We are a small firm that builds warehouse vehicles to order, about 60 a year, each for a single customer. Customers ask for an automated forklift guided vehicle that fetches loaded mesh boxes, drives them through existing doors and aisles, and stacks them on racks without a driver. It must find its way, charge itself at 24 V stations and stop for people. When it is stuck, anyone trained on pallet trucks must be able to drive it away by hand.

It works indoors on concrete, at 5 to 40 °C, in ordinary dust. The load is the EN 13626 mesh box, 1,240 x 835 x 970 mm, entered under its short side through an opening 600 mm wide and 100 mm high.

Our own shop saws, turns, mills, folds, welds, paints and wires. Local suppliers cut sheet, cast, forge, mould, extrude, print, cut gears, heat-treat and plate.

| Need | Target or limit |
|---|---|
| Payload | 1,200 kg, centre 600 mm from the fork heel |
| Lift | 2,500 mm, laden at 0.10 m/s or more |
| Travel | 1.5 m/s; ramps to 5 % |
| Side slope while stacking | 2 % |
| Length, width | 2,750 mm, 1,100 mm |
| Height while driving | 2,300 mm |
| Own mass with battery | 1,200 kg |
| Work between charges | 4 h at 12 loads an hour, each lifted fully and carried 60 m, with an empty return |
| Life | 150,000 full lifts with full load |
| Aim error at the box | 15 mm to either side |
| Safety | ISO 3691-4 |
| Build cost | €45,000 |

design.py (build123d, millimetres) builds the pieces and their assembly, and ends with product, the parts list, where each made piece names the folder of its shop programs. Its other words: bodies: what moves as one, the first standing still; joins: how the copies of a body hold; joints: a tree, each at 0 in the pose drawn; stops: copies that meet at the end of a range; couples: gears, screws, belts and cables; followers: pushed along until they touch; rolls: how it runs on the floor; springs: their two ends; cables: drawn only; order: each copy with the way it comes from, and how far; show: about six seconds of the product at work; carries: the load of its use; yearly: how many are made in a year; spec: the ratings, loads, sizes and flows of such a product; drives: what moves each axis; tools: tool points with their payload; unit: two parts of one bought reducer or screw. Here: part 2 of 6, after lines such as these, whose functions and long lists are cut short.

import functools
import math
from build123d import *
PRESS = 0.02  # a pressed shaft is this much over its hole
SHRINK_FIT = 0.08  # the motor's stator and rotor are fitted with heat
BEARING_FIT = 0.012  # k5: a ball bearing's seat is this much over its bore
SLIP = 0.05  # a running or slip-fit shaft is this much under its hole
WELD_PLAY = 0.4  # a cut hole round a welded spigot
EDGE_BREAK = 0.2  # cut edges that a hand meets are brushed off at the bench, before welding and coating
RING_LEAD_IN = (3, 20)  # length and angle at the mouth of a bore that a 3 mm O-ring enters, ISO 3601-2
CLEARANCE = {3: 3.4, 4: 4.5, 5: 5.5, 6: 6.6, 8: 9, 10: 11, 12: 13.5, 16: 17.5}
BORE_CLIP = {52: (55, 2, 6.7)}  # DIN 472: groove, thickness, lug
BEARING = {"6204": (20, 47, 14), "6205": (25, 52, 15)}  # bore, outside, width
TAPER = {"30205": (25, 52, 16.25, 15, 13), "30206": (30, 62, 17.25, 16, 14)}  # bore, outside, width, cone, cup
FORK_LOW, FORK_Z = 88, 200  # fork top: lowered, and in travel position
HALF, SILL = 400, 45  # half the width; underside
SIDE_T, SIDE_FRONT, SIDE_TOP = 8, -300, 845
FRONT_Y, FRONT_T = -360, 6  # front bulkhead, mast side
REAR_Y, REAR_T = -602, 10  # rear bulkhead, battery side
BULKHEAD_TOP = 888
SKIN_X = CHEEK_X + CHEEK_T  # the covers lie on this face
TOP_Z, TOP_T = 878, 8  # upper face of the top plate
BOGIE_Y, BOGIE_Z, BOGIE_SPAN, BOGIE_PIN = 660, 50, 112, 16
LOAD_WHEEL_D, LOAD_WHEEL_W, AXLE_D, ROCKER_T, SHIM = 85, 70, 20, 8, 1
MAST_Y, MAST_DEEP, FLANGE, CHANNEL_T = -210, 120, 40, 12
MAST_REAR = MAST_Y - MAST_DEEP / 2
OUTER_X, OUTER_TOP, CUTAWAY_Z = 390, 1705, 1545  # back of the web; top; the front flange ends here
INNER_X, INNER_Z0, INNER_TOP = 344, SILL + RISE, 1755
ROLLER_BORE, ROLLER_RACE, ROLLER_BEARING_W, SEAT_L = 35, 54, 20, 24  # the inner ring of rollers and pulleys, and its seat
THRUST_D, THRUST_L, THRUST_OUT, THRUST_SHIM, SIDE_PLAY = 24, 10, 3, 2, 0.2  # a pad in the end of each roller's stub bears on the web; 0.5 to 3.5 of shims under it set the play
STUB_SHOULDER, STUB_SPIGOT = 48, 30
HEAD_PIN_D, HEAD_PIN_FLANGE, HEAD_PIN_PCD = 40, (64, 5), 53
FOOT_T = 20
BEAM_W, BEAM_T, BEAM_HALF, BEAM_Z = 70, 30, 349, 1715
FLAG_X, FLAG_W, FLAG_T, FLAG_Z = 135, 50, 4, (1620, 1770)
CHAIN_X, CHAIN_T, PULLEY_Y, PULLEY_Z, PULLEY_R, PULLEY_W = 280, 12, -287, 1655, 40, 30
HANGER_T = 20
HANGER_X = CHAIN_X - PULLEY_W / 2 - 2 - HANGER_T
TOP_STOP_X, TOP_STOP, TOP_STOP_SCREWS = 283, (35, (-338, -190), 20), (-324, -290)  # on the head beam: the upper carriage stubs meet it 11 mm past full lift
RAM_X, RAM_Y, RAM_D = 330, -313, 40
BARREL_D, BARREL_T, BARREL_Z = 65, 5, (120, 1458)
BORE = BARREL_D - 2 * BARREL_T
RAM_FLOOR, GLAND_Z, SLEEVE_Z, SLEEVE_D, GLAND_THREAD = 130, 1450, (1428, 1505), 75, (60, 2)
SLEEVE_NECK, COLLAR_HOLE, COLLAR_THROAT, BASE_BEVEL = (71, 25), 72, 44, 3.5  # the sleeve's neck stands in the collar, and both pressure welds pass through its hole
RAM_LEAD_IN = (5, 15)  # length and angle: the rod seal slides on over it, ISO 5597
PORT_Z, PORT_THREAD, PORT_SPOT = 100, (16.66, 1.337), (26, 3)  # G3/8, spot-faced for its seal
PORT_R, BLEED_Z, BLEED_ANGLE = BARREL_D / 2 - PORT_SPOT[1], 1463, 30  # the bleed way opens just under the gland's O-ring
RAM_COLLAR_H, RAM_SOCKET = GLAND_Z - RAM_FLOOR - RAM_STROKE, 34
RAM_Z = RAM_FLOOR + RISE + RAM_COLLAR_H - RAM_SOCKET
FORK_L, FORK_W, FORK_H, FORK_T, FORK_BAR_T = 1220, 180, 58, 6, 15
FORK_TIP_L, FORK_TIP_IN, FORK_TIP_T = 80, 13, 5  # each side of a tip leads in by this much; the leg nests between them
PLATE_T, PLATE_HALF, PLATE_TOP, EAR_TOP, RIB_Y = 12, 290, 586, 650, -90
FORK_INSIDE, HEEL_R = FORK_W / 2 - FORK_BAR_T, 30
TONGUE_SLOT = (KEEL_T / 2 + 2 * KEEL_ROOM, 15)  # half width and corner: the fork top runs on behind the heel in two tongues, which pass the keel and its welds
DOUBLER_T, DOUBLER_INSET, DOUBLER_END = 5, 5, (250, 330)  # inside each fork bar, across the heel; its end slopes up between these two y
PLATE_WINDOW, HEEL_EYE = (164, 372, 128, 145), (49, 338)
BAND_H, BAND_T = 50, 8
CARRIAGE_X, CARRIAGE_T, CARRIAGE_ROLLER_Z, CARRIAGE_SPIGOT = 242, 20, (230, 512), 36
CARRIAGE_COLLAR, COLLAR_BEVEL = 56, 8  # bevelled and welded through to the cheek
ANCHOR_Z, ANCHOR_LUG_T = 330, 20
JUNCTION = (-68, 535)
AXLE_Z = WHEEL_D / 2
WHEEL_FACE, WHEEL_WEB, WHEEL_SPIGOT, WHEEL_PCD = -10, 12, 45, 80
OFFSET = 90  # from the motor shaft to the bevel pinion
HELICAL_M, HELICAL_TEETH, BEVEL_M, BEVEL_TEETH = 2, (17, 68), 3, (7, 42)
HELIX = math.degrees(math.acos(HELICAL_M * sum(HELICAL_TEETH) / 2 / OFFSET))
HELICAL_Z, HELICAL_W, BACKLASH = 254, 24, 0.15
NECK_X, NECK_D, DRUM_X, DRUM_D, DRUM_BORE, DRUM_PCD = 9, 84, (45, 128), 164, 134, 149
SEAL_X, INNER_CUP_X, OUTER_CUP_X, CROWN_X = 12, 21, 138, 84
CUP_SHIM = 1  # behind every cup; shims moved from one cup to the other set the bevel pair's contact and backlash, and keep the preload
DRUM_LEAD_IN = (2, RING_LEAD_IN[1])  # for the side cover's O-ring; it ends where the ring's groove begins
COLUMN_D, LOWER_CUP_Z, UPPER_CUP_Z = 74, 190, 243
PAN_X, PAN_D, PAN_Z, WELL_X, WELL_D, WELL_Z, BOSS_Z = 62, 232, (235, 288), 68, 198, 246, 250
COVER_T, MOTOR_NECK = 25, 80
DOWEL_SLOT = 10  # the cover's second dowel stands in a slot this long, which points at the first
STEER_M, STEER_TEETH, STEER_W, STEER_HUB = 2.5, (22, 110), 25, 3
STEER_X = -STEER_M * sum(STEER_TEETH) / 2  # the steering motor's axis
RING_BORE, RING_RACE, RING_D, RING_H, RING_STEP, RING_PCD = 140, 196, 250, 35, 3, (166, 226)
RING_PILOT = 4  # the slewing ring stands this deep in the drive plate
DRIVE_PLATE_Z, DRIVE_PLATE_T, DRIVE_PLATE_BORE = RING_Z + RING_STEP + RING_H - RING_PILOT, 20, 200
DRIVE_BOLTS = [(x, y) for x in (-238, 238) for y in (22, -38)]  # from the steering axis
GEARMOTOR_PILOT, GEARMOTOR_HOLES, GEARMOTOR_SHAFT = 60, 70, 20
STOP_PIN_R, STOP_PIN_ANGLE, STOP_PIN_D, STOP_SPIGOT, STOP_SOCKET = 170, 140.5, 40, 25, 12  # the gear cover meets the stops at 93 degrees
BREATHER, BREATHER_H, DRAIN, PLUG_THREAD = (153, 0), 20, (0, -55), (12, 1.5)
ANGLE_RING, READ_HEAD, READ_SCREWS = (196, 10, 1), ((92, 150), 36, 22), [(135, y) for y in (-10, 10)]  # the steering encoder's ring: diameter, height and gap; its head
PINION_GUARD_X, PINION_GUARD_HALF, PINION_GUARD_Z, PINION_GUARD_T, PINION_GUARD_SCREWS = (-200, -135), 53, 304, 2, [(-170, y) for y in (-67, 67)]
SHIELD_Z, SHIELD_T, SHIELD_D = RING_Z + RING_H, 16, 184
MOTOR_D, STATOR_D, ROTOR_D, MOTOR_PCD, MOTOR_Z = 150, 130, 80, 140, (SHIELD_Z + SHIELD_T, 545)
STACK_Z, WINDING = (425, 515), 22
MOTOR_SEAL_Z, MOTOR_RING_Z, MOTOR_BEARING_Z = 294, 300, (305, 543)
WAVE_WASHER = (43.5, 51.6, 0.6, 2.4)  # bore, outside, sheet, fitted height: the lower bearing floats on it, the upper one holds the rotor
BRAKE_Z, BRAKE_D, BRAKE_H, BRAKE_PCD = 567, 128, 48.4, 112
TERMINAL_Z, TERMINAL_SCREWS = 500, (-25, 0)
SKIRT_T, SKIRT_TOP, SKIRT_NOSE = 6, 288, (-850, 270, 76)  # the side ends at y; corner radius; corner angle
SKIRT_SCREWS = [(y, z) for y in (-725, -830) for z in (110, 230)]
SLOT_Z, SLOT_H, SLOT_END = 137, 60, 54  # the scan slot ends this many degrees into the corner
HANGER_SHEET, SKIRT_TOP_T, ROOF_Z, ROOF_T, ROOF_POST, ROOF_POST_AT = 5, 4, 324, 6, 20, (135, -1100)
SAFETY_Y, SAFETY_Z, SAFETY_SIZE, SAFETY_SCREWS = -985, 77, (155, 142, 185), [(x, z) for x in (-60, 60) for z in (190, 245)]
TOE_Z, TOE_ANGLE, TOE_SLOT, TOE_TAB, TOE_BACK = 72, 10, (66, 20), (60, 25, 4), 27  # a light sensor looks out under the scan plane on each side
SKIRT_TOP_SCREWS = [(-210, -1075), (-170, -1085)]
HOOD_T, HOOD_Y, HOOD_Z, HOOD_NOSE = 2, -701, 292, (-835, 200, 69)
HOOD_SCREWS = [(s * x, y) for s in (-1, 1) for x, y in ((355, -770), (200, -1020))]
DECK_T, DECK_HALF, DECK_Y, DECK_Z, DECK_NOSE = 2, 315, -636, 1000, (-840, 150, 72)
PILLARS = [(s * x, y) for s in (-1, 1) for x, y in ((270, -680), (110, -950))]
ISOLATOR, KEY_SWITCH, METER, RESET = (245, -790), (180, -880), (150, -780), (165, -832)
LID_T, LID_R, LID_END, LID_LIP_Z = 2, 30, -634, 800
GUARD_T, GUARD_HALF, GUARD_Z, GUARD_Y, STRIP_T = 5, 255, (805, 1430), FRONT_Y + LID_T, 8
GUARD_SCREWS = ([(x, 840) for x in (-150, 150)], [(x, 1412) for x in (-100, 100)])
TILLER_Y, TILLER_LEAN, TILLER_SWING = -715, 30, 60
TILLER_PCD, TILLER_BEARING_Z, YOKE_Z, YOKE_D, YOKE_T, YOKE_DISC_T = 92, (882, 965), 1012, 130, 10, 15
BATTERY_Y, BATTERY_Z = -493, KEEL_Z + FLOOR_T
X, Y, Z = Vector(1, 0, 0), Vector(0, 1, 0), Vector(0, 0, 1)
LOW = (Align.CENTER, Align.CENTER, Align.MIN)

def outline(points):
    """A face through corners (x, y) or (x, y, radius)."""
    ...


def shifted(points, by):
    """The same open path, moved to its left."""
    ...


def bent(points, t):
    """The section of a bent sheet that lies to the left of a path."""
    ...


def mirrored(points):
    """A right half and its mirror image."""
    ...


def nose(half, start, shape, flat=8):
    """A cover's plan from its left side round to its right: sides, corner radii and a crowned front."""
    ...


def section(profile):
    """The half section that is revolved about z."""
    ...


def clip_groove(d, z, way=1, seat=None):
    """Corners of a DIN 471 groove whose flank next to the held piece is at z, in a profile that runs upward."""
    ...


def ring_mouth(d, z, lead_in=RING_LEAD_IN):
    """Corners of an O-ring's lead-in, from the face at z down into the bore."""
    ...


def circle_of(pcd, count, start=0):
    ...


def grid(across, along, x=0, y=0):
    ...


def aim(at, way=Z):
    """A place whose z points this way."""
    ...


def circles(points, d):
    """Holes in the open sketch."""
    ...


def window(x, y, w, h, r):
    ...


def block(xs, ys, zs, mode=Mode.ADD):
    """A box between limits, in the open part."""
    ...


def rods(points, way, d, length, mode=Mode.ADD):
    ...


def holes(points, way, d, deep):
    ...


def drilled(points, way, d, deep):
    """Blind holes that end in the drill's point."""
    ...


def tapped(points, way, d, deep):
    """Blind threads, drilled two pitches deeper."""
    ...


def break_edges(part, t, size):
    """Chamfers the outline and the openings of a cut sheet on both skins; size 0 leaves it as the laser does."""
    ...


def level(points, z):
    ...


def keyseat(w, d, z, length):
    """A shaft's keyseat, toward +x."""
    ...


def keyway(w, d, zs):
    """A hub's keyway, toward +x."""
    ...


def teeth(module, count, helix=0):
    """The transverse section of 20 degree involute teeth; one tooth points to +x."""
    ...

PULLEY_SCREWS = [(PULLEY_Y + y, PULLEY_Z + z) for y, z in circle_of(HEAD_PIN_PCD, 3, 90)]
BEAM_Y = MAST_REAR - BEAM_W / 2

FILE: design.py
def make_head_beam():
    with BuildPart() as part:
        Box(2 * BEAM_HALF, BEAM_W, BEAM_T, align=LOW)
        holes([(s * RAM_X, RAM_Y - BEAM_Y, 0) for s in (-1, 1)], Z, CLEARANCE[12], BEAM_T)
        holes([(s * TOP_STOP_X, y - BEAM_Y, 0) for s in (-1, 1) for y in TOP_STOP_SCREWS], Z, 10, BEAM_T)
    return part.part


def make_carriage_stop():
    w, ys, t = TOP_STOP
    with BuildPart() as part:
        block((-w / 2, w / 2), ys, (0, t))
        holes([(0, y, 0) for y in TOP_STOP_SCREWS], Z, CLEARANCE[10], t)
    return part.part


def make_switch_flag():
    """Stands before the home switch when the mast is down."""
    with BuildPart() as part:
        with BuildSketch():
            add(outline(mirrored([(FLAG_W / 2, z, 5) for z in FLAG_Z])))
        extrude(amount=FLAG_T)
    return part.part


def make_pulley_hanger():
    with BuildPart() as part:
        with BuildSketch():
            add(outline([(MAST_REAR - BEAM_W + 5, BEAM_Z), (PULLEY_Y - 36, PULLEY_Z - 36, 26), (PULLEY_Y + 32, PULLEY_Z - 36, 26), (PULLEY_Y + 32, BEAM_Z - 20), (MAST_REAR, BEAM_Z)]))
            circles([(PULLEY_Y, PULLEY_Z)], HEAD_PIN_D)
            circles(PULLEY_SCREWS, 6)
        extrude(amount=HANGER_T)
    return part.part


# ================================================================ rollers; z = 0 is the face that the bearing stands on
def seat(d, clipped=True):
    """From the shoulder to the end."""
    return [(d, 0), *clip_groove(ROLLER_BORE, ROLLER_BEARING_W, 1, d) * clipped, (d, SEAT_L, 0.6), (0, SEAT_L)]


def stub(spigot, spigot_l, collar_l, *collar):
    """A welded stub; its roller is pressed on at the bench."""
    return [(0, -collar_l - spigot_l), (spigot - SLIP, -collar_l - spigot_l, 1), (spigot - SLIP, -collar_l), *collar, (STUB_SHOULDER, 0, 1), *seat(ROLLER_BORE + BEARING_FIT)]


def flanged(length, clipped):
    """A bolted pin, which slips into its roller in place."""
    d, t = HEAD_PIN_FLANGE
    return [(0, -length - t), (d, -length - t, 1), (d, -length), (HEAD_PIN_D - SLIP, -length), (HEAD_PIN_D - SLIP, 0, 0.6), *seat(ROLLER_BORE - SLIP, clipped)]


TO_WEB, THRUST_POCKET = SEAT_L + THRUST_OUT + SIDE_PLAY, THRUST_L + THRUST_SHIM - THRUST_OUT
FOOT_BEARING_X, HEAD_BEARING_X, CARRIAGE_BEARING_X = OUTER_X - CHANNEL_T - TO_WEB, INNER_X + TO_WEB, INNER_X - CHANNEL_T - TO_WEB
PULLEY_BEARING_X = CHAIN_X - ROLLER_BEARING_W / 2
FOOT_COLLAR_L, CARRIAGE_COLLAR_L = FOOT_BEARING_X - INNER_X, CARRIAGE_BEARING_X - CARRIAGE_X - CARRIAGE_T
FOOT_STUB = stub(STUB_SPIGOT, CHANNEL_T, FOOT_COLLAR_L, (STUB_SHOULDER, -FOOT_COLLAR_L))
CARRIAGE_STUB = stub(CARRIAGE_SPIGOT, CARRIAGE_T, CARRIAGE_COLLAR_L, (CARRIAGE_COLLAR, -CARRIAGE_COLLAR_L, COLLAR_BEVEL), (CARRIAGE_COLLAR, -8), (STUB_SHOULDER, -4))
HEAD_PIN_L, PULLEY_PIN_L = OUTER_X - HEAD_BEARING_X, PULLEY_BEARING_X - HANGER_X
HEAD_PIN, PULLEY_PIN = flanged(HEAD_PIN_L, False), flanged(PULLEY_PIN_L, True)  # the inner upright's web shuts the head roller in
THRUST_PAD = [(0, 0), (THRUST_D - SLIP, 0, 0.5), (THRUST_D - SLIP, THRUST_L, 1), (0, THRUST_L)]


def make_foot_stub():
    with BuildPart() as part:
        revolve(section(FOOT_STUB), Axis.Z)
        holes([(0, 0, SEAT_L)], -Z, THRUST_D, THRUST_POCKET)
    return part.part


def make_carriage_stub():
    with BuildPart() as part:
        revolve(section(CARRIAGE_STUB), Axis.Z)
        holes([(0, 0, SEAT_L)], -Z, THRUST_D, THRUST_POCKET)
    return part.part


def make_head_pin():
    with BuildPart() as part:
        revolve(section(HEAD_PIN), Axis.Z)
        holes([(0, 0, SEAT_L)], -Z, THRUST_D, THRUST_POCKET)
        holes(level(circle_of(HEAD_PIN_PCD, 3, 90), -HEAD_PIN_L), -Z, CLEARANCE[6], HEAD_PIN_FLANGE[1])
    return part.part


def make_pulley_pin():
    with BuildPart() as part:
        revolve(section(PULLEY_PIN), Axis.Z)
        holes(level(circle_of(HEAD_PIN_PCD, 3, 90), -PULLEY_PIN_L), -Z, CLEARANCE[6], HEAD_PIN_FLANGE[1])
    return part.part


def make_thrust_pad():  # runs in the webs' grease
    with BuildPart() as part:
        revolve(section(THRUST_PAD), Axis.Z)
    return part.part


# ================================================================ plunger cylinders
BASE_Z = SILL + FOOT_T
CYLINDER_BASE = [(0, -15), (30, -15, 1), (30, 0), (BARREL_D, 0, 1), (BARREL_D, BARREL_Z[0] - BASE_Z, BASE_BEVEL), (BORE - WELD_PLAY, BARREL_Z[0] - BASE_Z), (BORE - WELD_PLAY, RAM_FLOOR - BASE_Z, 1), (0, RAM_FLOOR - BASE_Z)]
OIL_WAY, OIL_WAY_DEEP, PORT_DEEP, BASE_THREAD = 10, RAM_FLOOR - PORT_Z + 6, 14, 20
SLEEVE_L, SLEEVE_SOCKET, GLAND_HEAD = SLEEVE_Z[1] - SLEEVE_Z[0], BARREL_Z[1] - SLEEVE_Z[0], 14
SLEEVE_THREAD_Z = (SLEEVE_L - 20, SLEEVE_L)
HEAD_SLEEVE = [(BARREL_D + WELD_PLAY, 0), (SLEEVE_NECK[0], 0, 0.5), SLEEVE_NECK, (SLEEVE_D, SLEEVE_NECK[1], 1), (SLEEVE_D, SLEEVE_L, 1), (GLAND_THREAD[0], SLEEVE_L), (GLAND_THREAD[0], SLEEVE_THREAD_Z[0]), (GLAND_THREAD[0] + 1, SLEEVE_THREAD_Z[0]), (GLAND_THREAD[0] + 1, SLEEVE_THREAD_Z[0] - 5),
               (BORE + 2, SLEEVE_THREAD_Z[0] - 5), (BORE, SLEEVE_THREAD_Z[0] - 8), (BORE, SLEEVE_SOCKET), (BARREL_D + WELD_PLAY, SLEEVE_SOCKET)]
GLAND_L = SLEEVE_Z[1] - GLAND_Z
GLAND_RING_Z, ROD_SEAL_Z, WIPER_H = 16, 36, 5
GLAND_THREAD_Z = (GLAND_L - 19, GLAND_L - 4)
GLAND = [(RAM_D + 0.1, 0, 1), (BORE - 1, 0, 1), (BORE - 1, 12), (BORE - 0.1, 13), (BORE - 0.1, GLAND_RING_Z), (BORE - 4.8, GLAND_RING_Z), (BORE - 4.8, GLAND_RING_Z + 4), (BORE - 0.1, GLAND_RING_Z + 4), (BORE - 0.1, GLAND_THREAD_Z[0]),
         (GLAND_THREAD[0], GLAND_THREAD_Z[0], 1.5), (GLAND_THREAD[0], GLAND_THREAD_Z[1]), (GLAND_THREAD[0] - 3, GLAND_THREAD_Z[1]), (GLAND_THREAD[0] - 3, GLAND_L), (SLEEVE_D, GLAND_L), (SLEEVE_D, GLAND_L + GLAND_HEAD, 2),
         (RAM_D + 10, GLAND_L + GLAND_HEAD), (RAM_D + 10, GLAND_L + GLAND_HEAD - WIPER_H), (RAM_D + 0.1, GLAND_L + GLAND_HEAD - WIPER_H),
         (RAM_D + 0.1, ROD_SEAL_Z + 8), (RAM_D + 10, ROD_SEAL_Z + 8), (RAM_D + 10, ROD_SEAL_Z), (RAM_D + 0.1, ROD_SEAL_Z)]
SPANNER_HOLES, SPANNER_HOLE, RAM_SCREW_SINK = circle_of(63, 2), (5, 7), (20, 15)
RAM_COLLAR = [(RAM_SCREW_SINK[0], 0), (BORE - 2, 0, 2), (BORE - 2, RAM_COLLAR_H, 1), (RAM_D + 0.1, RAM_COLLAR_H, 1), (RAM_D + 0.1, RAM_COLLAR_H - RAM_SOCKET), (CLEARANCE[12], RAM_COLLAR_H - RAM_SOCKET), 
              (CLEARANCE[12], RAM_SCREW_SINK[1]), RAM_SCREW_SINK]
RAM_THREAD, RAM_L = 28, BEAM_Z - RAM_Z
RAM = [(0, 0), (RAM_D, 0), (RAM_D, RAM_L - RAM_LEAD_IN[0]), (RAM_D - 2 * RAM_LEAD_IN[0] * math.tan(math.radians(RAM_LEAD_IN[1])), RAM_L), (0, RAM_L)]
BLEED, BLEED_THREAD, BLEED_WAY, BLEED_DEEP = (SLEEVE_D / 2, 0, BLEED_Z - SLEEVE_Z[0]), 6, 2, 12


def make_cylinder_base():
    port = (PORT_R, 0, PORT_Z - BASE_Z)
    with BuildPart() as part:
        revolve(section(CYLINDER_BASE), Axis.Z)
        drilled([(0, 0, RAM_FLOOR - BASE_Z)], -Z, OIL_WAY, OIL_WAY_DEEP)
        holes([port], X, *PORT_SPOT)
        holes([port], -X, PORT_THREAD[0], PORT_DEEP)
        drilled([port], -X, 15.5, PORT_DEEP + 2 * PORT_THREAD[1])
        drilled([port], -X, 8, PORT_R)
        tapped([(0, 0, CYLINDER_BASE[0][1])], Z, 10, BASE_THREAD)
    return part.part


def make_barrel():
    with BuildPart() as part:
        Cylinder(BARREL_D / 2, BARREL_Z[1] - BARREL_Z[0], align=LOW)
        Hole(BORE / 2)
    return part.part


def make_head_sleeve():
    with BuildPart() as part:
        revolve(section(HEAD_SLEEVE), Axis.Z)
        tapped([BLEED], -X, 5, BLEED_THREAD)
        holes([BLEED], -X, BLEED_WAY, BLEED_DEEP)
    return part.part


def make_gland():
    with BuildPart() as part:
        revolve(section(GLAND), Axis.Z)
        drilled(level(SPANNER_HOLES, GLAND_L + GLAND_HEAD), -Z, *SPANNER_HOLE)
    return part.part


def make_ram():
    with BuildPart() as part:
        revolve(section(RAM), Axis.Z)
        tapped([(0, 0, 0)], Z, 12, RAM_THREAD)
        tapped([(0, 0, RAM_L)], -Z, 12, RAM_THREAD)
    return part.part


def make_ram_collar():
    with BuildPart() as part:
        revolve(section(RAM_COLLAR), Axis.Z)
    return part.part


# ================================================================ carriage, welded
HEEL_SCREWS = [(HEEL_EYE[0], HEEL_EYE[1] + z) for z in (-46, 46)]
JUNCTION_SCREWS = [(JUNCTION[0] + 14, JUNCTION[1] + z) for z in (-28, 28)]


def make_carriage_plate(edge=EDGE_BREAK):
    with BuildPart() as part:
        with BuildSketch():
            add(outline(mirrored([(PLATE_HALF, FORK_Z), (PLATE_HALF, PLATE_TOP, 5), (CARRIAGE_X + 28, PLATE_TOP), (CARRIAGE_X + 28, EAR_TOP, 5), (CARRIAGE_X, EAR_TOP, 5), (CARRIAGE_X, PLATE_TOP),
                                  (131, PLATE_TOP), (131, EAR_TOP, 5), (85, EAR_TOP, 5), (62, PLATE_TOP)])))
            for s in (-1, 1):
                window(s * PLATE_WINDOW[0], *PLATE_WINDOW[1:], 10)
            window(*HEEL_EYE, 46, 68, 22)
            circles(HEEL_SCREWS + JUNCTION_SCREWS, 5)
        extrude(amount=PLATE_T)
        break_edges(part, PLATE_T, edge)
    return part.part


def make_carriage_band():
    with BuildPart() as part:
        Box(2 * PLATE_HALF - 20, BAND_H, BAND_T, align=LOW)
        chamfer(part.edges().filter_by(Plane.YZ), EDGE_BREAK)
    return part.part


def make_carriage_cheek(edge=EDGE_BREAK):
    low, back = FORK_Z - FORK_T, MAST_Y - 42
    with BuildPart() as part:
        with BuildSketch():
            add(outline([(-PLATE_T, FORK_Z), (RIB_Y, FORK_Z), (RIB_Y, low), (back, low, 20), (back, CARRIAGE_ROLLER_Z[1] + 40, 30), (-50, EAR_TOP), (-PLATE_T, EAR_TOP)]))  # it stands on the fork top's tongue
            circles([(MAST_Y, z) for z in CARRIAGE_ROLLER_Z], CARRIAGE_SPIGOT + WELD_PLAY)
            window(-105, 380, 70, 130, 30)
        extrude(amount=CARRIAGE_T)
        break_edges(part, CARRIAGE_T, edge)
    return part.part


def make_fork_bar(edge=EDGE_BREAK):
    """One side of a fork: it runs under the fork top and rises behind the carriage plate."""
    low, high = FORK_Z - FORK_H, FORK_Z - FORK_T
    with BuildPart() as part:
        with BuildSketch():
            add(outline([(RIB_Y, low, HEEL_R), (FORK_L - FORK_TIP_L, low), (FORK_L - FORK_TIP_L, high), (-PLATE_T, high), (-PLATE_T, PLATE_TOP - 10), (-45, PLATE_TOP - 10, 10), (RIB_Y, FORK_Z + 60)]))
        extrude(amount=FORK_BAR_T)
        break_edges(part, FORK_BAR_T, edge)
    return part.part


def make_fork_doubler(edge=EDGE_BREAK):
    back, low, high = RIB_Y + DOUBLER_INSET, FORK_Z - FORK_H + DOUBLER_INSET, FORK_Z - FORK_T
    with BuildPart() as part:
        with BuildSketch():
            add(outline([(back, low, HEEL_R - DOUBLER_INSET), (DOUBLER_END[0], low, HEEL_R), (DOUBLER_END[1], high - 10, 5), (DOUBLER_END[1], high), (back, high)]))
        extrude(amount=DOUBLER_T)
        break_edges(part, DOUBLER_T, edge)
    return part.part


def make_fork_tip():
    """Leads on from the end of a fork bar, inward and upward."""
    low, high = FORK_Z - FORK_H, FORK_Z - FORK_T
    with BuildPart() as part:
        with BuildSketch():
            add(outline([(0, low), (FORK_TIP_L, low + 8, 6), (FORK_TIP_L, high), (0, high)]))
        extrude(amount=FORK_TIP_T)
    return part.part


def make_fork_top(edge=EDGE_BREAK):
    with BuildPart() as part:
        with BuildSketch():
            slot, corner = TONGUE_SLOT
            tongue = [(slot, -PLATE_T, corner), (slot, RIB_Y, 5), (FORK_INSIDE, RIB_Y), (FORK_INSIDE, -PLATE_T)]
            add(outline(mirrored([*tongue, (FORK_W / 2, -PLATE_T), (FORK_W / 2, FORK_L - FORK_TIP_L), (FORK_W / 2 - FORK_TIP_IN, FORK_L, 4)])))
            window(0, BOGIE_Y, LOAD_WHEEL_W + 8, BOGIE_SPAN + 56, 10)  # the load wheels stand in it when lowered
        extrude(amount=FORK_T)
        break_edges(part, FORK_T, edge)
    return part.part


def make_anchor_lug():
    y = PULLEY_Y + PULLEY_R
    with BuildPart() as part:
        with BuildSketch():
            add(outline([(CARRIAGE_X + CARRIAGE_T, y - 4), (CHAIN_X - 10, y - 17), (CHAIN_X + 20, y - 17, 10), (CHAIN_X + 20, y + 20, 10), (CARRIAGE_X + CARRIAGE_T, y + 55)]))
            circles([(CHAIN_X, y)], CLEARANCE[16])
        extrude(amount=ANCHOR_LUG_T)
    return part.part


# ================================================================ drive unit; origin on the floor under the steering axis
WHEEL_BEARING, PINION_BEARING = TAPER["30206"], TAPER["30205"]
WHEEL_CUP, PINION_CUP = WHEEL_BEARING[1] - 2 * PRESS, PINION_BEARING[1] - 2 * PRESS  # P7: the cups are pressed in
PAN_SCREWS = [(PAN_X + 108 * math.cos(math.radians(a)), 108 * math.sin(math.radians(a))) for a in (-160, -112, -62, 62, 112, 160)]
PAN_DOWELS = [(PAN_X + 107 * math.cos(math.radians(a)), 107 * math.sin(math.radians(a))) for a in (-88, 88)]
DRUM_SCREWS = [(y, AXLE_Z + z) for y, z in circle_of(DRUM_PCD, 6)]
RING_SCREWS = (circle_of(RING_PCD[0], 8, 22.5), circle_of(RING_PCD[1], 8, 22.5))
MOTOR_SCREWS, BRAKE_SCREWS = circle_of(MOTOR_PCD, 4, 45), circle_of(BRAKE_PCD, 3, 90)
WHEEL_AXIS = aim((0, 0, AXLE_Z), X)
DRAFT = 0.02  # slope of the faces that stay as cast
DRUM_FLOOR, DRUM_ROOM, PILOT_DEEP, PAN_THREAD = 56, DRUM_BORE - 4, 12, 22


def drafted(low, high, half, stock):
    """Between two faces that stand square to the parting, y = 0; the higher one is machined, and slopes only in its stock."""
    ridge = high + stock + DRAFT * half
    return outline([(0, low), (half, low + DRAFT * half), (half, high + stock), *[(0, ridge)] * (stock > 0), (-half, high + stock), (-half, low + DRAFT * half)])


def housing_body(stock=0):
    """The gear housing's outside; stock is left on the two faces that are machined."""
    with BuildPart() as drum:
        revolve(section([(0, 0), (NECK_D, 0), (NECK_D, DRUM_X[0] - 5), (NECK_D + 10, DRUM_X[0]), (DRUM_D, DRUM_X[0] + 4, 4), (DRUM_D, DRUM_X[1] + 10), (0, DRUM_X[1] + 10)]), Axis.Z)
        with BuildSketch(Plane.XZ):
            add(drafted(NECK_X - DRAFT * NECK_D / 2, DRUM_X[1], DRUM_D / 2 + 1, stock))
        extrude(amount=DRUM_D, both=True, mode=Mode.INTERSECT)
    with BuildPart() as pan:
        revolve(section([(0, PAN_Z[0]), (PAN_D, PAN_Z[0], 7), (PAN_D, PAN_Z[1] + 10), (0, PAN_Z[1] + 10)]), Axis.Z)
        with BuildSketch(Plane.YZ):
            add(drafted(*PAN_Z, PAN_D / 2 + 1, stock))
        extrude(amount=PAN_D, both=True, mode=Mode.INTERSECT)
    with BuildPart() as part:
        add(WHEEL_AXIS * drum.part)
        add(Pos(PAN_X, 0, 0) * pan.part)
        with Locations((OFFSET, 0, 0)):
            add(revolve(section([(0, AXLE_Z + 40), (COLUMN_D, AXLE_Z + 40), (COLUMN_D, PAN_Z[0] - 5), (COLUMN_D + 16, PAN_Z[0] + 3), (0, PAN_Z[0] + 3)]), Axis.Z, mode=Mode.PRIVATE))
    return part.part


def housing_room(print_l=10):
    """What the core leaves open: the gear well, the drum, and the rough bores between them."""
    with BuildPart() as part:
        with Locations((WELL_X, 0, 0)):
            add(revolve(section([(0, WELL_Z), (WELL_D, WELL_Z, 4), (WELL_D, PAN_Z[1] + print_l), (0, PAN_Z[1] + print_l)]), Axis.Z, mode=Mode.PRIVATE))
        with Locations((OFFSET, 0, WELL_Z)):  # the boss round the pinion's bearings
            Cone(COLUMN_D / 2 + 4, COLUMN_D / 2 - 4, BOSS_Z - WELL_Z, align=LOW, mode=Mode.SUBTRACT)
        rods([(OFFSET, 0, AXLE_Z)], Z, 44, BOSS_Z - AXLE_Z)
        with Locations(WHEEL_AXIS):
            add(revolve(section([(0, NECK_X - print_l), (46, NECK_X - print_l), (46, 37), (66, 37, 3), (66, DRUM_FLOOR), (DRUM_ROOM, DRUM_FLOOR, 5), (DRUM_ROOM, DRUM_X[1] + print_l), (0, DRUM_X[1] + print_l)]), Axis.Z, mode=Mode.PRIVATE))
    return part.part


def make_gear_housing():
    groove, t, _ = BORE_CLIP[PINION_BEARING[1]]
    with BuildPart() as part:
        add(housing_body())
        add(housing_room(), mode=Mode.SUBTRACT)
        holes([(OFFSET, 0, BOSS_Z)], -Z, PINION_CUP, BOSS_Z - LOWER_CUP_Z + CUP_SHIM)
        holes([(OFFSET, 0, UPPER_CUP_Z + CUP_SHIM)], Z, groove, t + 0.15)
        holes([(0, 0, AXLE_Z)], X, 52, INNER_CUP_X)  # seat of the 35 x 52 x 7 shaft seal
        holes([(INNER_CUP_X - CUP_SHIM, 0, AXLE_Z)], X, WHEEL_CUP, 20)
        holes([(DRUM_X[1], 0, AXLE_Z)], -X, DRUM_BORE, PILOT_DEEP)
        mouth = section([(0, DRUM_X[1]), *ring_mouth(DRUM_BORE, DRUM_X[1], DRUM_LEAD_IN), (0, DRUM_X[1] - DRUM_LEAD_IN[0])])
        add(WHEEL_AXIS * revolve(mouth, Axis.Z, mode=Mode.PRIVATE), mode=Mode.SUBTRACT)
        tapped(level(PAN_SCREWS, PAN_Z[1]), -Z, 8, PAN_THREAD)
        holes(level(PAN_DOWELS, PAN_Z[1]), -Z, 8, 12)
        drilled(level(PAN_DOWELS, PAN_Z[1]), -Z, 7.7, 14)
        tapped([(DRUM_X[1], y, z) for y, z in DRUM_SCREWS], -X, 6, 16)
    return part.part


SIDE_COVER_T, COVER_RING_X, COVER_FLOOR, SIDE_COVER_END = 12, 122, 153, 160
GEAR_SIDE_COVER = [(WHEEL_CUP, DRUM_X[1] - 9, 0.6), (DRUM_BORE - 0.1, DRUM_X[1] - 9, 1), (DRUM_BORE - 0.1, COVER_RING_X), (DRUM_BORE - 4.8, COVER_RING_X), (DRUM_BORE - 4.8, COVER_RING_X + 4), (DRUM_BORE - 0.1, COVER_RING_X + 4),
                   (DRUM_BORE - 0.1, DRUM_X[1]), (DRUM_D, DRUM_X[1]), (DRUM_D, DRUM_X[1] + SIDE_COVER_T, 1), (84, DRUM_X[1] + SIDE_COVER_T), (70, SIDE_COVER_END, 2), (0, SIDE_COVER_END), (0, COVER_FLOOR),
                   (54, COVER_FLOOR), (54, OUTER_CUP_X + CUP_SHIM), (WHEEL_CUP, OUTER_CUP_X + CUP_SHIM)]


DRAIN_WALL = DRUM_X[1] + SIDE_COVER_T - GEAR_SIDE_COVER[0][1]


def make_gear_side_cover():
    with BuildPart() as part:
        revolve(section(GEAR_SIDE_COVER), Axis.Z)
        holes(level(circle_of(DRUM_PCD, 6), DRUM_X[1]), Z, CLEARANCE[6], SIDE_COVER_T)
        holes(level([DRAIN], DRUM_X[1] + SIDE_COVER_T), -Z, PLUG_THREAD[0], DRAIN_WALL)
    return part.part


INNER_CONE_X = (INNER_CUP_X + WHEEL_BEARING[2] - WHEEL_BEARING[3], INNER_CUP_X + WHEEL_BEARING[2])
OUTER_CONE_X = (OUTER_CUP_X - WHEEL_BEARING[2], OUTER_CUP_X - WHEEL_BEARING[2] + WHEEL_BEARING[3])
HUB_FLANGE_T, SHAFT_THREAD, SHAFT_END_X, CROWN_KEY = 14, 24, OUTER_CONE_X[1] - 0.75, (102.5, 36)
WHEEL_SHAFT = [(0, WHEEL_FACE - 10), (WHEEL_SPIGOT - SLIP, WHEEL_FACE - 10, 1), (WHEEL_SPIGOT - SLIP, WHEEL_FACE), (100, WHEEL_FACE, 1), (100, WHEEL_FACE + HUB_FLANGE_T, 1), (40, WHEEL_FACE + HUB_FLANGE_T), (35, WHEEL_FACE + HUB_FLANGE_T + 2.5),
               (35, INNER_CONE_X[0], 1), (WHEEL_BEARING[0] + PRESS, INNER_CONE_X[0]), (WHEEL_BEARING[0] + PRESS, SHAFT_END_X, 1), (0, SHAFT_END_X)]


def make_wheel_shaft():
    with BuildPart() as part:
        revolve(section(WHEEL_SHAFT), Axis.Z)
        keyseat(8, WHEEL_BEARING[0], *CROWN_KEY)
        tapped([(0, 0, SHAFT_END_X)], -Z, 10, SHAFT_THREAD)
        holes(level(circle_of(WHEEL_PCD, 5), WHEEL_FACE), Z, 10, HUB_FLANGE_T)
    return part.part


def sleeve(bore, outside, length):
    return [(bore, 0, 0.4), (outside, 0, 0.4), (outside, length, 0.4), (bore, length, 0.4)]


LOWER_CONE_Z = (LOWER_CUP_Z + PINION_BEARING[2] - PINION_BEARING[3], LOWER_CUP_Z + PINION_BEARING[2])
UPPER_CONE_Z = (UPPER_CUP_Z - PINION_BEARING[2], UPPER_CUP_Z - PINION_BEARING[2] + PINION_BEARING[3])
# The crown and bearing spacers are faced to measure at assembly: they set the taper bearings' preload.
CROWN_SPACER = sleeve(30.2, 38, CROWN_X - INNER_CONE_X[1])
BEARING_SPACER = sleeve(25.2, 31, UPPER_CONE_Z[0] - LOWER_CONE_Z[1])
GEAR_SPACER = sleeve(25.2, 31, HELICAL_Z - UPPER_CONE_Z[1])
END_WASHER = sleeve(CLEARANCE[10], 36, 4)


def make_crown_spacer():
    with BuildPart() as part:
        revolve(section(CROWN_SPACER), Axis.Z)
    return part.part


def make_bearing_spacer():
    with BuildPart() as part:
        revolve(section(BEARING_SPACER), Axis.Z)
    return part.part


def make_gear_spacer():
    with BuildPart() as part:
        revolve(section(GEAR_SPACER), Axis.Z)
    return part.part


def make_end_washer():
    with BuildPart() as part:
        revolve(section(END_WASHER), Axis.Z)
    return part.part


def tip_d(module, count, helix=0):
    return module * (count / math.cos(math.radians(helix)) + 2)


def gear_blank(bore, tip, width):
    return [(bore, 0, 0.5), (tip, 0), (tip, width), (bore, width, 0.5)]


MOTOR_PINION = gear_blank(15, tip_d(HELICAL_M, HELICAL_TEETH[0], HELIX), HELICAL_W)
HELICAL_WHEEL = gear_blank(25, tip_d(HELICAL_M, HELICAL_TEETH[1], HELIX), HELICAL_W)
STEERING_PINION = gear_blank(GEARMOTOR_SHAFT, tip_d(STEER_M, STEER_TEETH[0]), STEER_W)
STEER_TIP, GEAR_HUB_D, GEAR_H = tip_d(STEER_M, STEER_TEETH[1]), 186, STEER_W + 2 * STEER_HUB
STEERING_GEAR = [(MOTOR_NECK, 0, 1), (GEAR_HUB_D, 0), (GEAR_HUB_D, STEER_HUB), (STEER_TIP, STEER_HUB), (STEER_TIP, STEER_HUB + STEER_W), (GEAR_HUB_D, STEER_HUB + STEER_W), (GEAR_HUB_D, GEAR_H),
                 (RING_BORE - SLIP, GEAR_H), (RING_BORE - SLIP, GEAR_H + 5, 1), *ring_mouth(MOTOR_NECK, GEAR_H + 5)]  # the motor's O-ring passes through on its way to the cover


def helical(count, hand):
    """Helical teeth over the face width; hand is 1 for right, -1 for left."""
    twist = hand * math.degrees(2 * HELICAL_W * math.sin(math.radians(HELIX)) / (HELICAL_M * count))
    return Solid.extrude_linear_with_rotation(teeth(HELICAL_M, count, HELIX).face(), (0, 0, 0), Z * HELICAL_W, twist)


def gear_bore(blank):
    (bore, _, edge), width = blank[0], blank[-1][1]
    return section([(0, 0), (bore + 2 * edge, 0), (bore, edge), (bore, width - edge), (bore + 2 * edge, width), (0, width)])


def make_motor_pinion():
    with BuildPart() as part:
        add(helical(HELICAL_TEETH[0], 1))
        revolve(gear_bore(MOTOR_PINION), Axis.Z, mode=Mode.SUBTRACT)
        keyway(5, 15, (0, HELICAL_W))
    return part.part


def make_helical_wheel():
    with BuildPart() as part:
        add(helical(HELICAL_TEETH[1], -1))
        revolve(gear_bore(HELICAL_WHEEL), Axis.Z, mode=Mode.SUBTRACT)
        keyway(8, 25, (0, HELICAL_W))
    return part.part


def make_steering_pinion():
    with BuildPart() as part:
        extrude(teeth(STEER_M, STEER_TEETH[0]), STEER_W)
        revolve(gear_bore(STEERING_PINION), Axis.Z, mode=Mode.SUBTRACT)
        keyway(6, GEARMOTOR_SHAFT, (0, STEER_W))
    return part.part


def make_steering_gear():
    with BuildPart() as part:
        revolve(section([(d + 2 * (d == STEER_TIP), *rest) for d, *rest in STEERING_GEAR]), Axis.Z)
        extrude(teeth(STEER_M, STEER_TEETH[1]), GEAR_H + 5, mode=Mode.INTERSECT)
        holes(level(RING_SCREWS[0], 0), Z, CLEARANCE[8], GEAR_H)
    return part.part


COVER_TAIL_D, COUNTERBORE = 196, (15, 9)


def make_gear_cover():
    """Bedded on the housing with anaerobic flange sealant; the oil stands up to the helical wheel."""
    with BuildPart() as part:
        with BuildSketch():
            Circle(COVER_TAIL_D / 2)
            with Locations((PAN_X, 0)):
                Circle(PAN_D / 2)
            circles([(0, 0)], MOTOR_NECK)
            circles(PAN_SCREWS, CLEARANCE[8])
            circles(PAN_DOWELS[:1] + RING_SCREWS[0], 8)
            with Locations(PAN_DOWELS[1]):
                SlotOverall(DOWEL_SLOT, 8, rotation=90, mode=Mode.SUBTRACT)
            circles([BREATHER], PLUG_THREAD[0])  # filler and breather
        extrude(amount=COVER_T)
        holes(level(PAN_SCREWS, COVER_T), -Z, *COUNTERBORE)
        revolve(section([(0, COVER_T), *ring_mouth(MOTOR_NECK, COVER_T), (0, COVER_T - RING_LEAD_IN[0])]), Axis.Z, mode=Mode.SUBTRACT)
    return part.part


SHIELD_SPIGOT, MOTOR_SEAT = 4, BEARING["6205"]
MOTOR_BORE, FLOATING_BORE, TUBE_BORE = MOTOR_SEAT[1] - BEARING_FIT, MOTOR_SEAT[1] + 0.02, STATOR_D - SHRINK_FIT
WAVE_Z, MOTOR_CLIP_Z = MOTOR_BEARING_Z[0] - WAVE_WASHER[3], MOTOR_BEARING_Z[1] + MOTOR_SEAT[2]

ROTOR_SEAT, STATOR_SCREW = 30 + SHRINK_FIT / 2, (0, MOTOR_D / 2, sum(STACK_Z) / 2)
LOWER_SHIELD = [(35, MOTOR_SEAL_Z - 2, 1), (MOTOR_NECK - SLIP, MOTOR_SEAL_Z - 2, 1), (MOTOR_NECK - SLIP, MOTOR_RING_Z), (MOTOR_NECK - 4.8, MOTOR_RING_Z), (MOTOR_NECK - 4.8, MOTOR_RING_Z + 4), (MOTOR_NECK - SLIP, MOTOR_RING_Z + 4),
                (MOTOR_NECK - SLIP, SHIELD_Z), (SHIELD_D, SHIELD_Z, 0.5), (SHIELD_D, MOTOR_Z[0], 1), (TUBE_BORE - SLIP, MOTOR_Z[0]), (TUBE_BORE - SLIP, MOTOR_Z[0] + SHIELD_SPIGOT, 1),
                (56, MOTOR_Z[0] + SHIELD_SPIGOT, 1), (56, MOTOR_BEARING_Z[0] + 20), (FLOATING_BORE, MOTOR_BEARING_Z[0] + 17), (FLOATING_BORE, WAVE_Z), (35, WAVE_Z)]
MOTOR_TUBE = [(TUBE_BORE, 0, 0.5), (MOTOR_D, 0, 0.5), (MOTOR_D, MOTOR_Z[1] - MOTOR_Z[0], 0.5), (TUBE_BORE, MOTOR_Z[1] - MOTOR_Z[0], 0.5)]
SHIELD_HUB, (CLIP_GROOVE, CLIP_T, _) = (66, MOTOR_BEARING_Z[1] - 6), BORE_CLIP[MOTOR_SEAT[1]]
UPPER_SHIELD = [(MOTOR_BORE, SHIELD_HUB[1], 0.6), (*SHIELD_HUB, 1), (SHIELD_HUB[0], MOTOR_Z[1] - SHIELD_SPIGOT), (TUBE_BORE - SLIP, MOTOR_Z[1] - SHIELD_SPIGOT, 1), (TUBE_BORE - SLIP, MOTOR_Z[1]), (MOTOR_D, MOTOR_Z[1]),
                (MOTOR_D, BRAKE_Z, 0.5), (44, BRAKE_Z, 0.5), (44, MOTOR_CLIP_Z), (MOTOR_BORE, MOTOR_CLIP_Z), (MOTOR_BORE, MOTOR_BEARING_Z[1]), (CLIP_GROOVE, MOTOR_BEARING_Z[1]),
                (CLIP_GROOVE, MOTOR_BEARING_Z[1] - CLIP_T - 0.15), (MOTOR_BORE, MOTOR_BEARING_Z[1] - CLIP_T - 0.15)]
PINION_KEY, BRAKE_KEY, SHAFT_TOP = (HELICAL_Z + HELICAL_W / 2, 20), (BRAKE_Z + 11, 14), 632
MOTOR_SHAFT = [(0, HELICAL_Z - 4), (15 - PRESS, HELICAL_Z - 4, 0.6), *clip_groove(15, HELICAL_Z, -1, 15 - PRESS), (15 - PRESS, HELICAL_Z + HELICAL_W), (20, HELICAL_Z + HELICAL_W, 1), (20, MOTOR_BEARING_Z[0] - 1),
               (25 + BEARING_FIT, MOTOR_BEARING_Z[0] - 1, 0.6), (25 + BEARING_FIT, MOTOR_BEARING_Z[0] + MOTOR_SEAT[2]), (32, MOTOR_BEARING_Z[0] + MOTOR_SEAT[2], 0.5), (32, STACK_Z[0]), (ROTOR_SEAT, STACK_Z[0]), (ROTOR_SEAT, MOTOR_BEARING_Z[1], 0.6),
               (25 + BEARING_FIT, MOTOR_BEARING_Z[1]), *clip_groove(25, MOTOR_CLIP_Z, 1, 25 + BEARING_FIT), (25 + BEARING_FIT, MOTOR_CLIP_Z + 4, 0.6), (20 - PRESS, MOTOR_CLIP_Z + 4), (20 - PRESS, SHAFT_TOP, 1), (0, SHAFT_TOP)]
LEAD_HOLE, SHIELD_SINK, TUBE_THREAD, BRAKE_THREAD = (16, 25), (10, 6), 15, 14


def make_lower_shield():
    with BuildPart() as part:
        revolve(section(LOWER_SHIELD), Axis.Z)
        holes(level(RING_SCREWS[0], SHIELD_Z), Z, CLEARANCE[8], SHIELD_T)
        holes(level(MOTOR_SCREWS, SHIELD_Z), Z, CLEARANCE[5], SHIELD_T)
        holes(level(MOTOR_SCREWS, SHIELD_Z), Z, *SHIELD_SINK)
    return part.part


def make_motor_tube():
    length, z = MOTOR_Z[1] - MOTOR_Z[0], TERMINAL_Z - MOTOR_Z[0]
    with BuildPart() as part:
        revolve(section(MOTOR_TUBE), Axis.Z)
        tapped(level(MOTOR_SCREWS, 0), Z, 5, TUBE_THREAD)
        tapped(level(MOTOR_SCREWS, length), -Z, 5, TUBE_THREAD)
        holes([(0, -MOTOR_D / 2, z + LEAD_HOLE[1])], Y, LEAD_HOLE[0], 15)  # under the terminal box
        holes([(0, -MOTOR_D / 2, z + dz) for dz in TERMINAL_SCREWS], Y, 5, 12)
        holes([Vector(STATOR_SCREW) - Z * MOTOR_Z[0]], -Y, 8, 12)  # a set screw holds the stator when the tube is hot
    return part.part


def make_upper_shield():
    with BuildPart() as part:
        revolve(section(UPPER_SHIELD), Axis.Z)
        holes(level(MOTOR_SCREWS, MOTOR_Z[1]), Z, CLEARANCE[5], BRAKE_Z - MOTOR_Z[1])
        tapped(level(BRAKE_SCREWS, BRAKE_Z), -Z, 6, BRAKE_THREAD)
    return part.part


def make_motor_shaft():
    with BuildPart() as part:
        revolve(section(MOTOR_SHAFT), Axis.Z)
        keyseat(5, 15, *PINION_KEY)
        keyseat(6, 20, *BRAKE_KEY)
    return part.part


STOP_PINS = [(STOP_PIN_R * math.cos(math.radians(a)), STOP_PIN_R * math.sin(math.radians(a))) for a in (-STOP_PIN_ANGLE, STOP_PIN_ANGLE)]
GEARMOTOR_SCREWS = grid(GEARMOTOR_HOLES, GEARMOTOR_HOLES, STEER_X)
STOP_PIN_L, STOP_THREAD = DRIVE_PLATE_Z - PAN_Z[1] - 5, 30
STOP_PIN = [(0, -STOP_PIN_L), (STOP_PIN_D, -STOP_PIN_L, 2), (STOP_PIN_D, 0, 0.5), (STOP_SPIGOT - SLIP, 0), (STOP_SPIGOT - SLIP, STOP_SOCKET - 0.5, 1), (0, STOP_SOCKET - 0.5)]


def drive_plate_outline():
    with BuildSketch() as face:
        add(outline(mirrored([(130, -160, 30), (262, -55, 15), (262, 75, 15), (130, 160, 30)])))
        circles([(0, 0)], DRIVE_PLATE_BORE)
        circles([(STEER_X, 0)], GEARMOTOR_PILOT)
        circles(RING_SCREWS[1], CLEARANCE[10])
        circles(DRIVE_BOLTS + STOP_PINS, CLEARANCE[12])
        circles(GEARMOTOR_SCREWS, 8)
        circles(READ_SCREWS, 5)
        circles(PINION_GUARD_SCREWS, 6)
    return face.sketch


def make_drive_plate():
    with BuildPart() as part:
        extrude(drive_plate_outline(), DRIVE_PLATE_T)
        holes([(0, 0, 0)], Z, RING_D + SLIP, RING_PILOT)
        holes(level(STOP_PINS, 0), Z, STOP_SPIGOT, STOP_SOCKET)
    return part.part


def make_pinion_guard():
    """Closes both nips of the steering gears."""
    t, half = PINION_GUARD_T, PINION_GUARD_HALF
    with BuildPart() as part:
        with BuildSketch(Plane.YZ.offset(PINION_GUARD_X[0])):
            add(bent(mirrored([(half + 24, DRIVE_PLATE_Z - t), (half, DRIVE_PLATE_Z - t, t), (half, PINION_GUARD_Z, 2 * t)])[::-1], t))
        extrude(amount=PINION_GUARD_X[1] - PINION_GUARD_X[0])
        holes(level(PINION_GUARD_SCREWS, DRIVE_PLATE_Z), -Z, CLEARANCE[6], t)
    return part.part


def make_steering_stop():
    with BuildPart() as part:
        revolve(section(STOP_PIN), Axis.Z)
        tapped([(0, 0, STOP_PIN[-1][1])], -Z, 12, STOP_THREAD)
    return part.part


# ================================================================ skirt, hood, deck and guards
SKIRT_PLAN = nose(SKIN_X + SKIRT_T, REAR_Y - 1, SKIRT_NOSE)
HOOD_PLAN = nose(SKIN_X + HOOD_T, HOOD_Y, HOOD_NOSE)
DECK_PLAN = nose(DECK_HALF, DECK_Y, DECK_NOSE)
HOOD_TOP, PILLAR_H = TOP_Z + HOOD_T, DECK_Z - DECK_T - TOP_Z


def crown_centre(plan):
    _, (x, y, _), (_, tip, r), *_ = plan
    return Vector(0, tip + r * math.hypot(x, y - tip) / abs(x))


CORNER, SLOT_WAY = Vector(SKIN_X + SKIRT_T - SKIRT_NOSE[1], SKIRT_NOSE[0]), X.rotate(Axis.Z, -SLOT_END)
SLOT_TIP, NOSE_CENTRE, NOSE_R = CORNER + SLOT_WAY * (SKIRT_NOSE[1] - SKIRT_T / 2), crown_centre(SKIRT_PLAN), SKIRT_PLAN[2][2] - SKIRT_T / 2
SLOT_PLAN = mirrored([tuple(p)[:2] for p in (SLOT_TIP - SLOT_WAY * 20, SLOT_TIP + SLOT_WAY * 20, SLOT_TIP - Y * SKIRT_NOSE[1])])


def make_skirt(edge=EDGE_BREAK):
    way, corner = SLOT_WAY, SKIRT_NOSE[1]
    with BuildPart() as part:
        with BuildSketch(Plane.XY.offset(SILL)):
            add(bent(SKIRT_PLAN, SKIRT_T))
        extrude(amount=SKIRT_TOP - SILL)
        with BuildSketch(Plane.XY.offset(SILL)):  # the personnel scanner looks through the slot that the rail leaves of this opening
            add(outline(SLOT_PLAN))
        extrude(amount=SLOT_Z + SLOT_H / 2 - SILL, mode=Mode.SUBTRACT)
        for s in (-1, 1):  # its round ends stand square to the rolled sheet
            for out in (-10, 10):
                at = SLOT_TIP + way * out + Z * SLOT_Z
                with BuildSketch(Plane((s * at.X, at.Y, at.Z), x_dir=(-s * way.Y, way.X), z_dir=(s * way.X, way.Y))):
                    with BuildLine():
                        ThreePointArc((0, -SLOT_H / 2), (0.42 * SLOT_H * (1 + out / corner), 0), (0, SLOT_H / 2))
                        Polyline((0, SLOT_H / 2), (-10, 0), (0, -SLOT_H / 2))
                    make_face()
            loft(ruled=True, mode=Mode.SUBTRACT)
        with BuildSketch(Plane.XZ.offset(NOSE_R - NOSE_CENTRE.Y - 20)):
            with Locations((0, SKIRT_TOP)):
                RectangleRounded(72, 80, 6)  # shows the scanner's display
        extrude(amount=40, mode=Mode.SUBTRACT)
        for s in (-1, 1):
            holes([(s * SKIN_X, y, z) for y, z in SKIRT_SCREWS], X * s, CLEARANCE[10], SKIRT_T)
        break_edges(part, SKIRT_T, edge)
    return part.part


def make_skirt_rail(edge=EDGE_BREAK):  # rolled by itself, welded in and ground flush
    with BuildPart() as part:
        with BuildSketch(Plane.XY.offset(SILL)):
            add(bent(SKIRT_PLAN, SKIRT_T))
            add(outline(SLOT_PLAN), mode=Mode.INTERSECT)
        extrude(amount=SLOT_Z - SLOT_H / 2 - SILL)
        for s in (-1, 1):
            with BuildSketch(Plane(NOSE_CENTRE + Z * TOE_Z, x_dir=X, z_dir=-Y).rotated((0, 0, s * TOE_ANGLE)).offset(NOSE_R - 20)):
                SlotOverall(*TOE_SLOT)
            extrude(amount=40, mode=Mode.SUBTRACT)
        break_edges(part, SKIRT_T, edge)
    return part.part


def make_sensor_tab():
    w, back, t = TOE_TAB
    inside = NOSE_R - SKIRT_T / 2
    with BuildPart() as part:
        with BuildSketch():
            with Locations((-back, 0)):
                Rectangle(2 * w, w, align=(Align.MIN, Align.CENTER))
            with Locations((TOE_BACK - inside, 0)):
                Circle(inside, mode=Mode.INTERSECT)
            circles([(0, 0)], CLEARANCE[5])
        extrude(amount=t)
    return part.part


def make_skirt_top(edge=EDGE_BREAK):
    with BuildPart() as part:
        with BuildSketch():
            add(outline(shifted(SKIRT_PLAN, SKIRT_T)))
            with Locations((0, SAFETY_Y + 10)):
                Rectangle(2 * HALF, HALF, align=(Align.CENTER, Align.MIN), mode=Mode.SUBTRACT)
            window(0, -1130, 210, 220, 10)  # over the scanner's plug
            circles(SKIRT_TOP_SCREWS, 6)
        extrude(amount=SKIRT_TOP_T)
        break_edges(part, SKIRT_TOP_T, edge)
    return part.part


def make_scanner_roof(edge=EDGE_BREAK):
    with BuildPart() as part:
        with BuildSketch():
            add(outline([(-158, -1068, 4), (-158, -1120, 12), (0, -1152, 600), (158, -1120, 12), (158, -1068, 4), (0, -1092, 700)]))
        extrude(amount=ROOF_T)
        break_edges(part, ROOF_T, edge)
    return part.part


def make_roof_post():
    with BuildPart() as part:
        Box(ROOF_POST, ROOF_POST, ROOF_Z - SKIRT_TOP, align=LOW)
    return part.part


def make_scanner_hanger():
    with BuildPart() as part:
        with BuildSketch():
            add(outline(mirrored([(80, 170, 10), (130, SKIRT_TOP - SKIRT_TOP_T)])))
            circles(SAFETY_SCREWS, CLEARANCE[6])
        extrude(amount=HANGER_SHEET)
    return part.part


def make_hood(edge=EDGE_BREAK):
    with BuildPart() as part:
        with BuildSketch(Plane.XY.offset(HOOD_Z)):
            add(bent(HOOD_PLAN, HOOD_T))
        extrude(amount=HOOD_TOP - HOOD_Z)
        break_edges(part, HOOD_T, edge)
    return part.part


def make_hood_ledge(edge=EDGE_BREAK):
    with BuildPart() as part:
        with BuildSketch():
            add(outline(shifted(nose(SKIN_X + HOOD_T, LID_END - 2, HOOD_NOSE), HOOD_T)))
            add(outline(shifted(nose(DECK_HALF, REAR_Y, DECK_NOSE), -1)), mode=Mode.SUBTRACT)
            circles(HOOD_SCREWS, CLEARANCE[6])
        extrude(amount=HOOD_T)
        break_edges(part, HOOD_T, edge)
    return part.part


def make_deck_wall(edge=EDGE_BREAK):
    with BuildPart() as part:
        with BuildSketch(Plane.XY.offset(TOP_Z)):
            add(bent(DECK_PLAN, DECK_T))
        extrude(amount=DECK_Z - TOP_Z)
        break_edges(part, DECK_T, edge)
    return part.part


def make_deck_top(edge=EDGE_BREAK):
    with BuildPart() as part:
        with BuildSketch(Plane.YZ):  # the top, with its back wall folded down
            add(bent([(DECK_Y, TOP_Z), (DECK_Y, DECK_Z, 2 * DECK_T), (-1100, DECK_Z)], DECK_T))
        extrude(amount=HALF, both=True)
        with BuildSketch():
            add(outline(shifted(nose(DECK_HALF, REAR_Y, DECK_NOSE), DECK_T)))
        extrude(amount=2 * DECK_Z, mode=Mode.INTERSECT)
        for points, d in (([(0, TILLER_Y)], YOKE_D + 4), (PILLARS, CLEARANCE[6]), ([ISOLATOR, KEY_SWITCH, RESET], 22.3), ([METER], 52.3)):
            holes(level(points, DECK_Z), -Z, d, DECK_T)
        for s in (-1, 1):  # cooling air
            with BuildSketch(Plane.XZ.offset(-DECK_Y)):
                with Locations((s * 200, 925)):
                    RectangleRounded(120, 30, 6)
            extrude(amount=DECK_T, mode=Mode.SUBTRACT)
        break_edges(part, DECK_T, edge)
    return part.part


def make_battery_lid(edge=EDGE_BREAK):
    top = BULKHEAD_TOP + LID_T
    with BuildPart() as part:
        with BuildSketch(Plane.XZ.offset(-SIDE_FRONT)):
            add(bent(mirrored([(HALF, SIDE_TOP + 1), (HALF, top, LID_R)]), LID_T))
        extrude(amount=SIDE_FRONT - LID_END)
        block((-RAM_X - 38, RAM_X + 38), (SIDE_FRONT, FRONT_Y - 4), (SIDE_TOP, top), Mode.SUBTRACT)  # round the cylinders
        with BuildSketch(Plane.YZ):  # front lip
            add(bent([(GUARD_Y, LID_LIP_Z), (GUARD_Y, top, 2 * LID_T), (FRONT_Y - 10, top)], LID_T))
        extrude(amount=GUARD_HALF + 5, both=True)
        holes([(x, FRONT_Y, z) for x, z in GUARD_SCREWS[0]], Y, CLEARANCE[6], 2 * LID_T)
        with BuildSketch(Plane.XY.offset(BULKHEAD_TOP)):  # the cells' gas leaves here
            with Locations((0, BATTERY_Y)), GridLocations(80, 1, 7, 1):
                SlotOverall(120, 8, rotation=90)
        extrude(amount=LID_T, mode=Mode.SUBTRACT)
        break_edges(part, LID_T, edge)
    return part.part
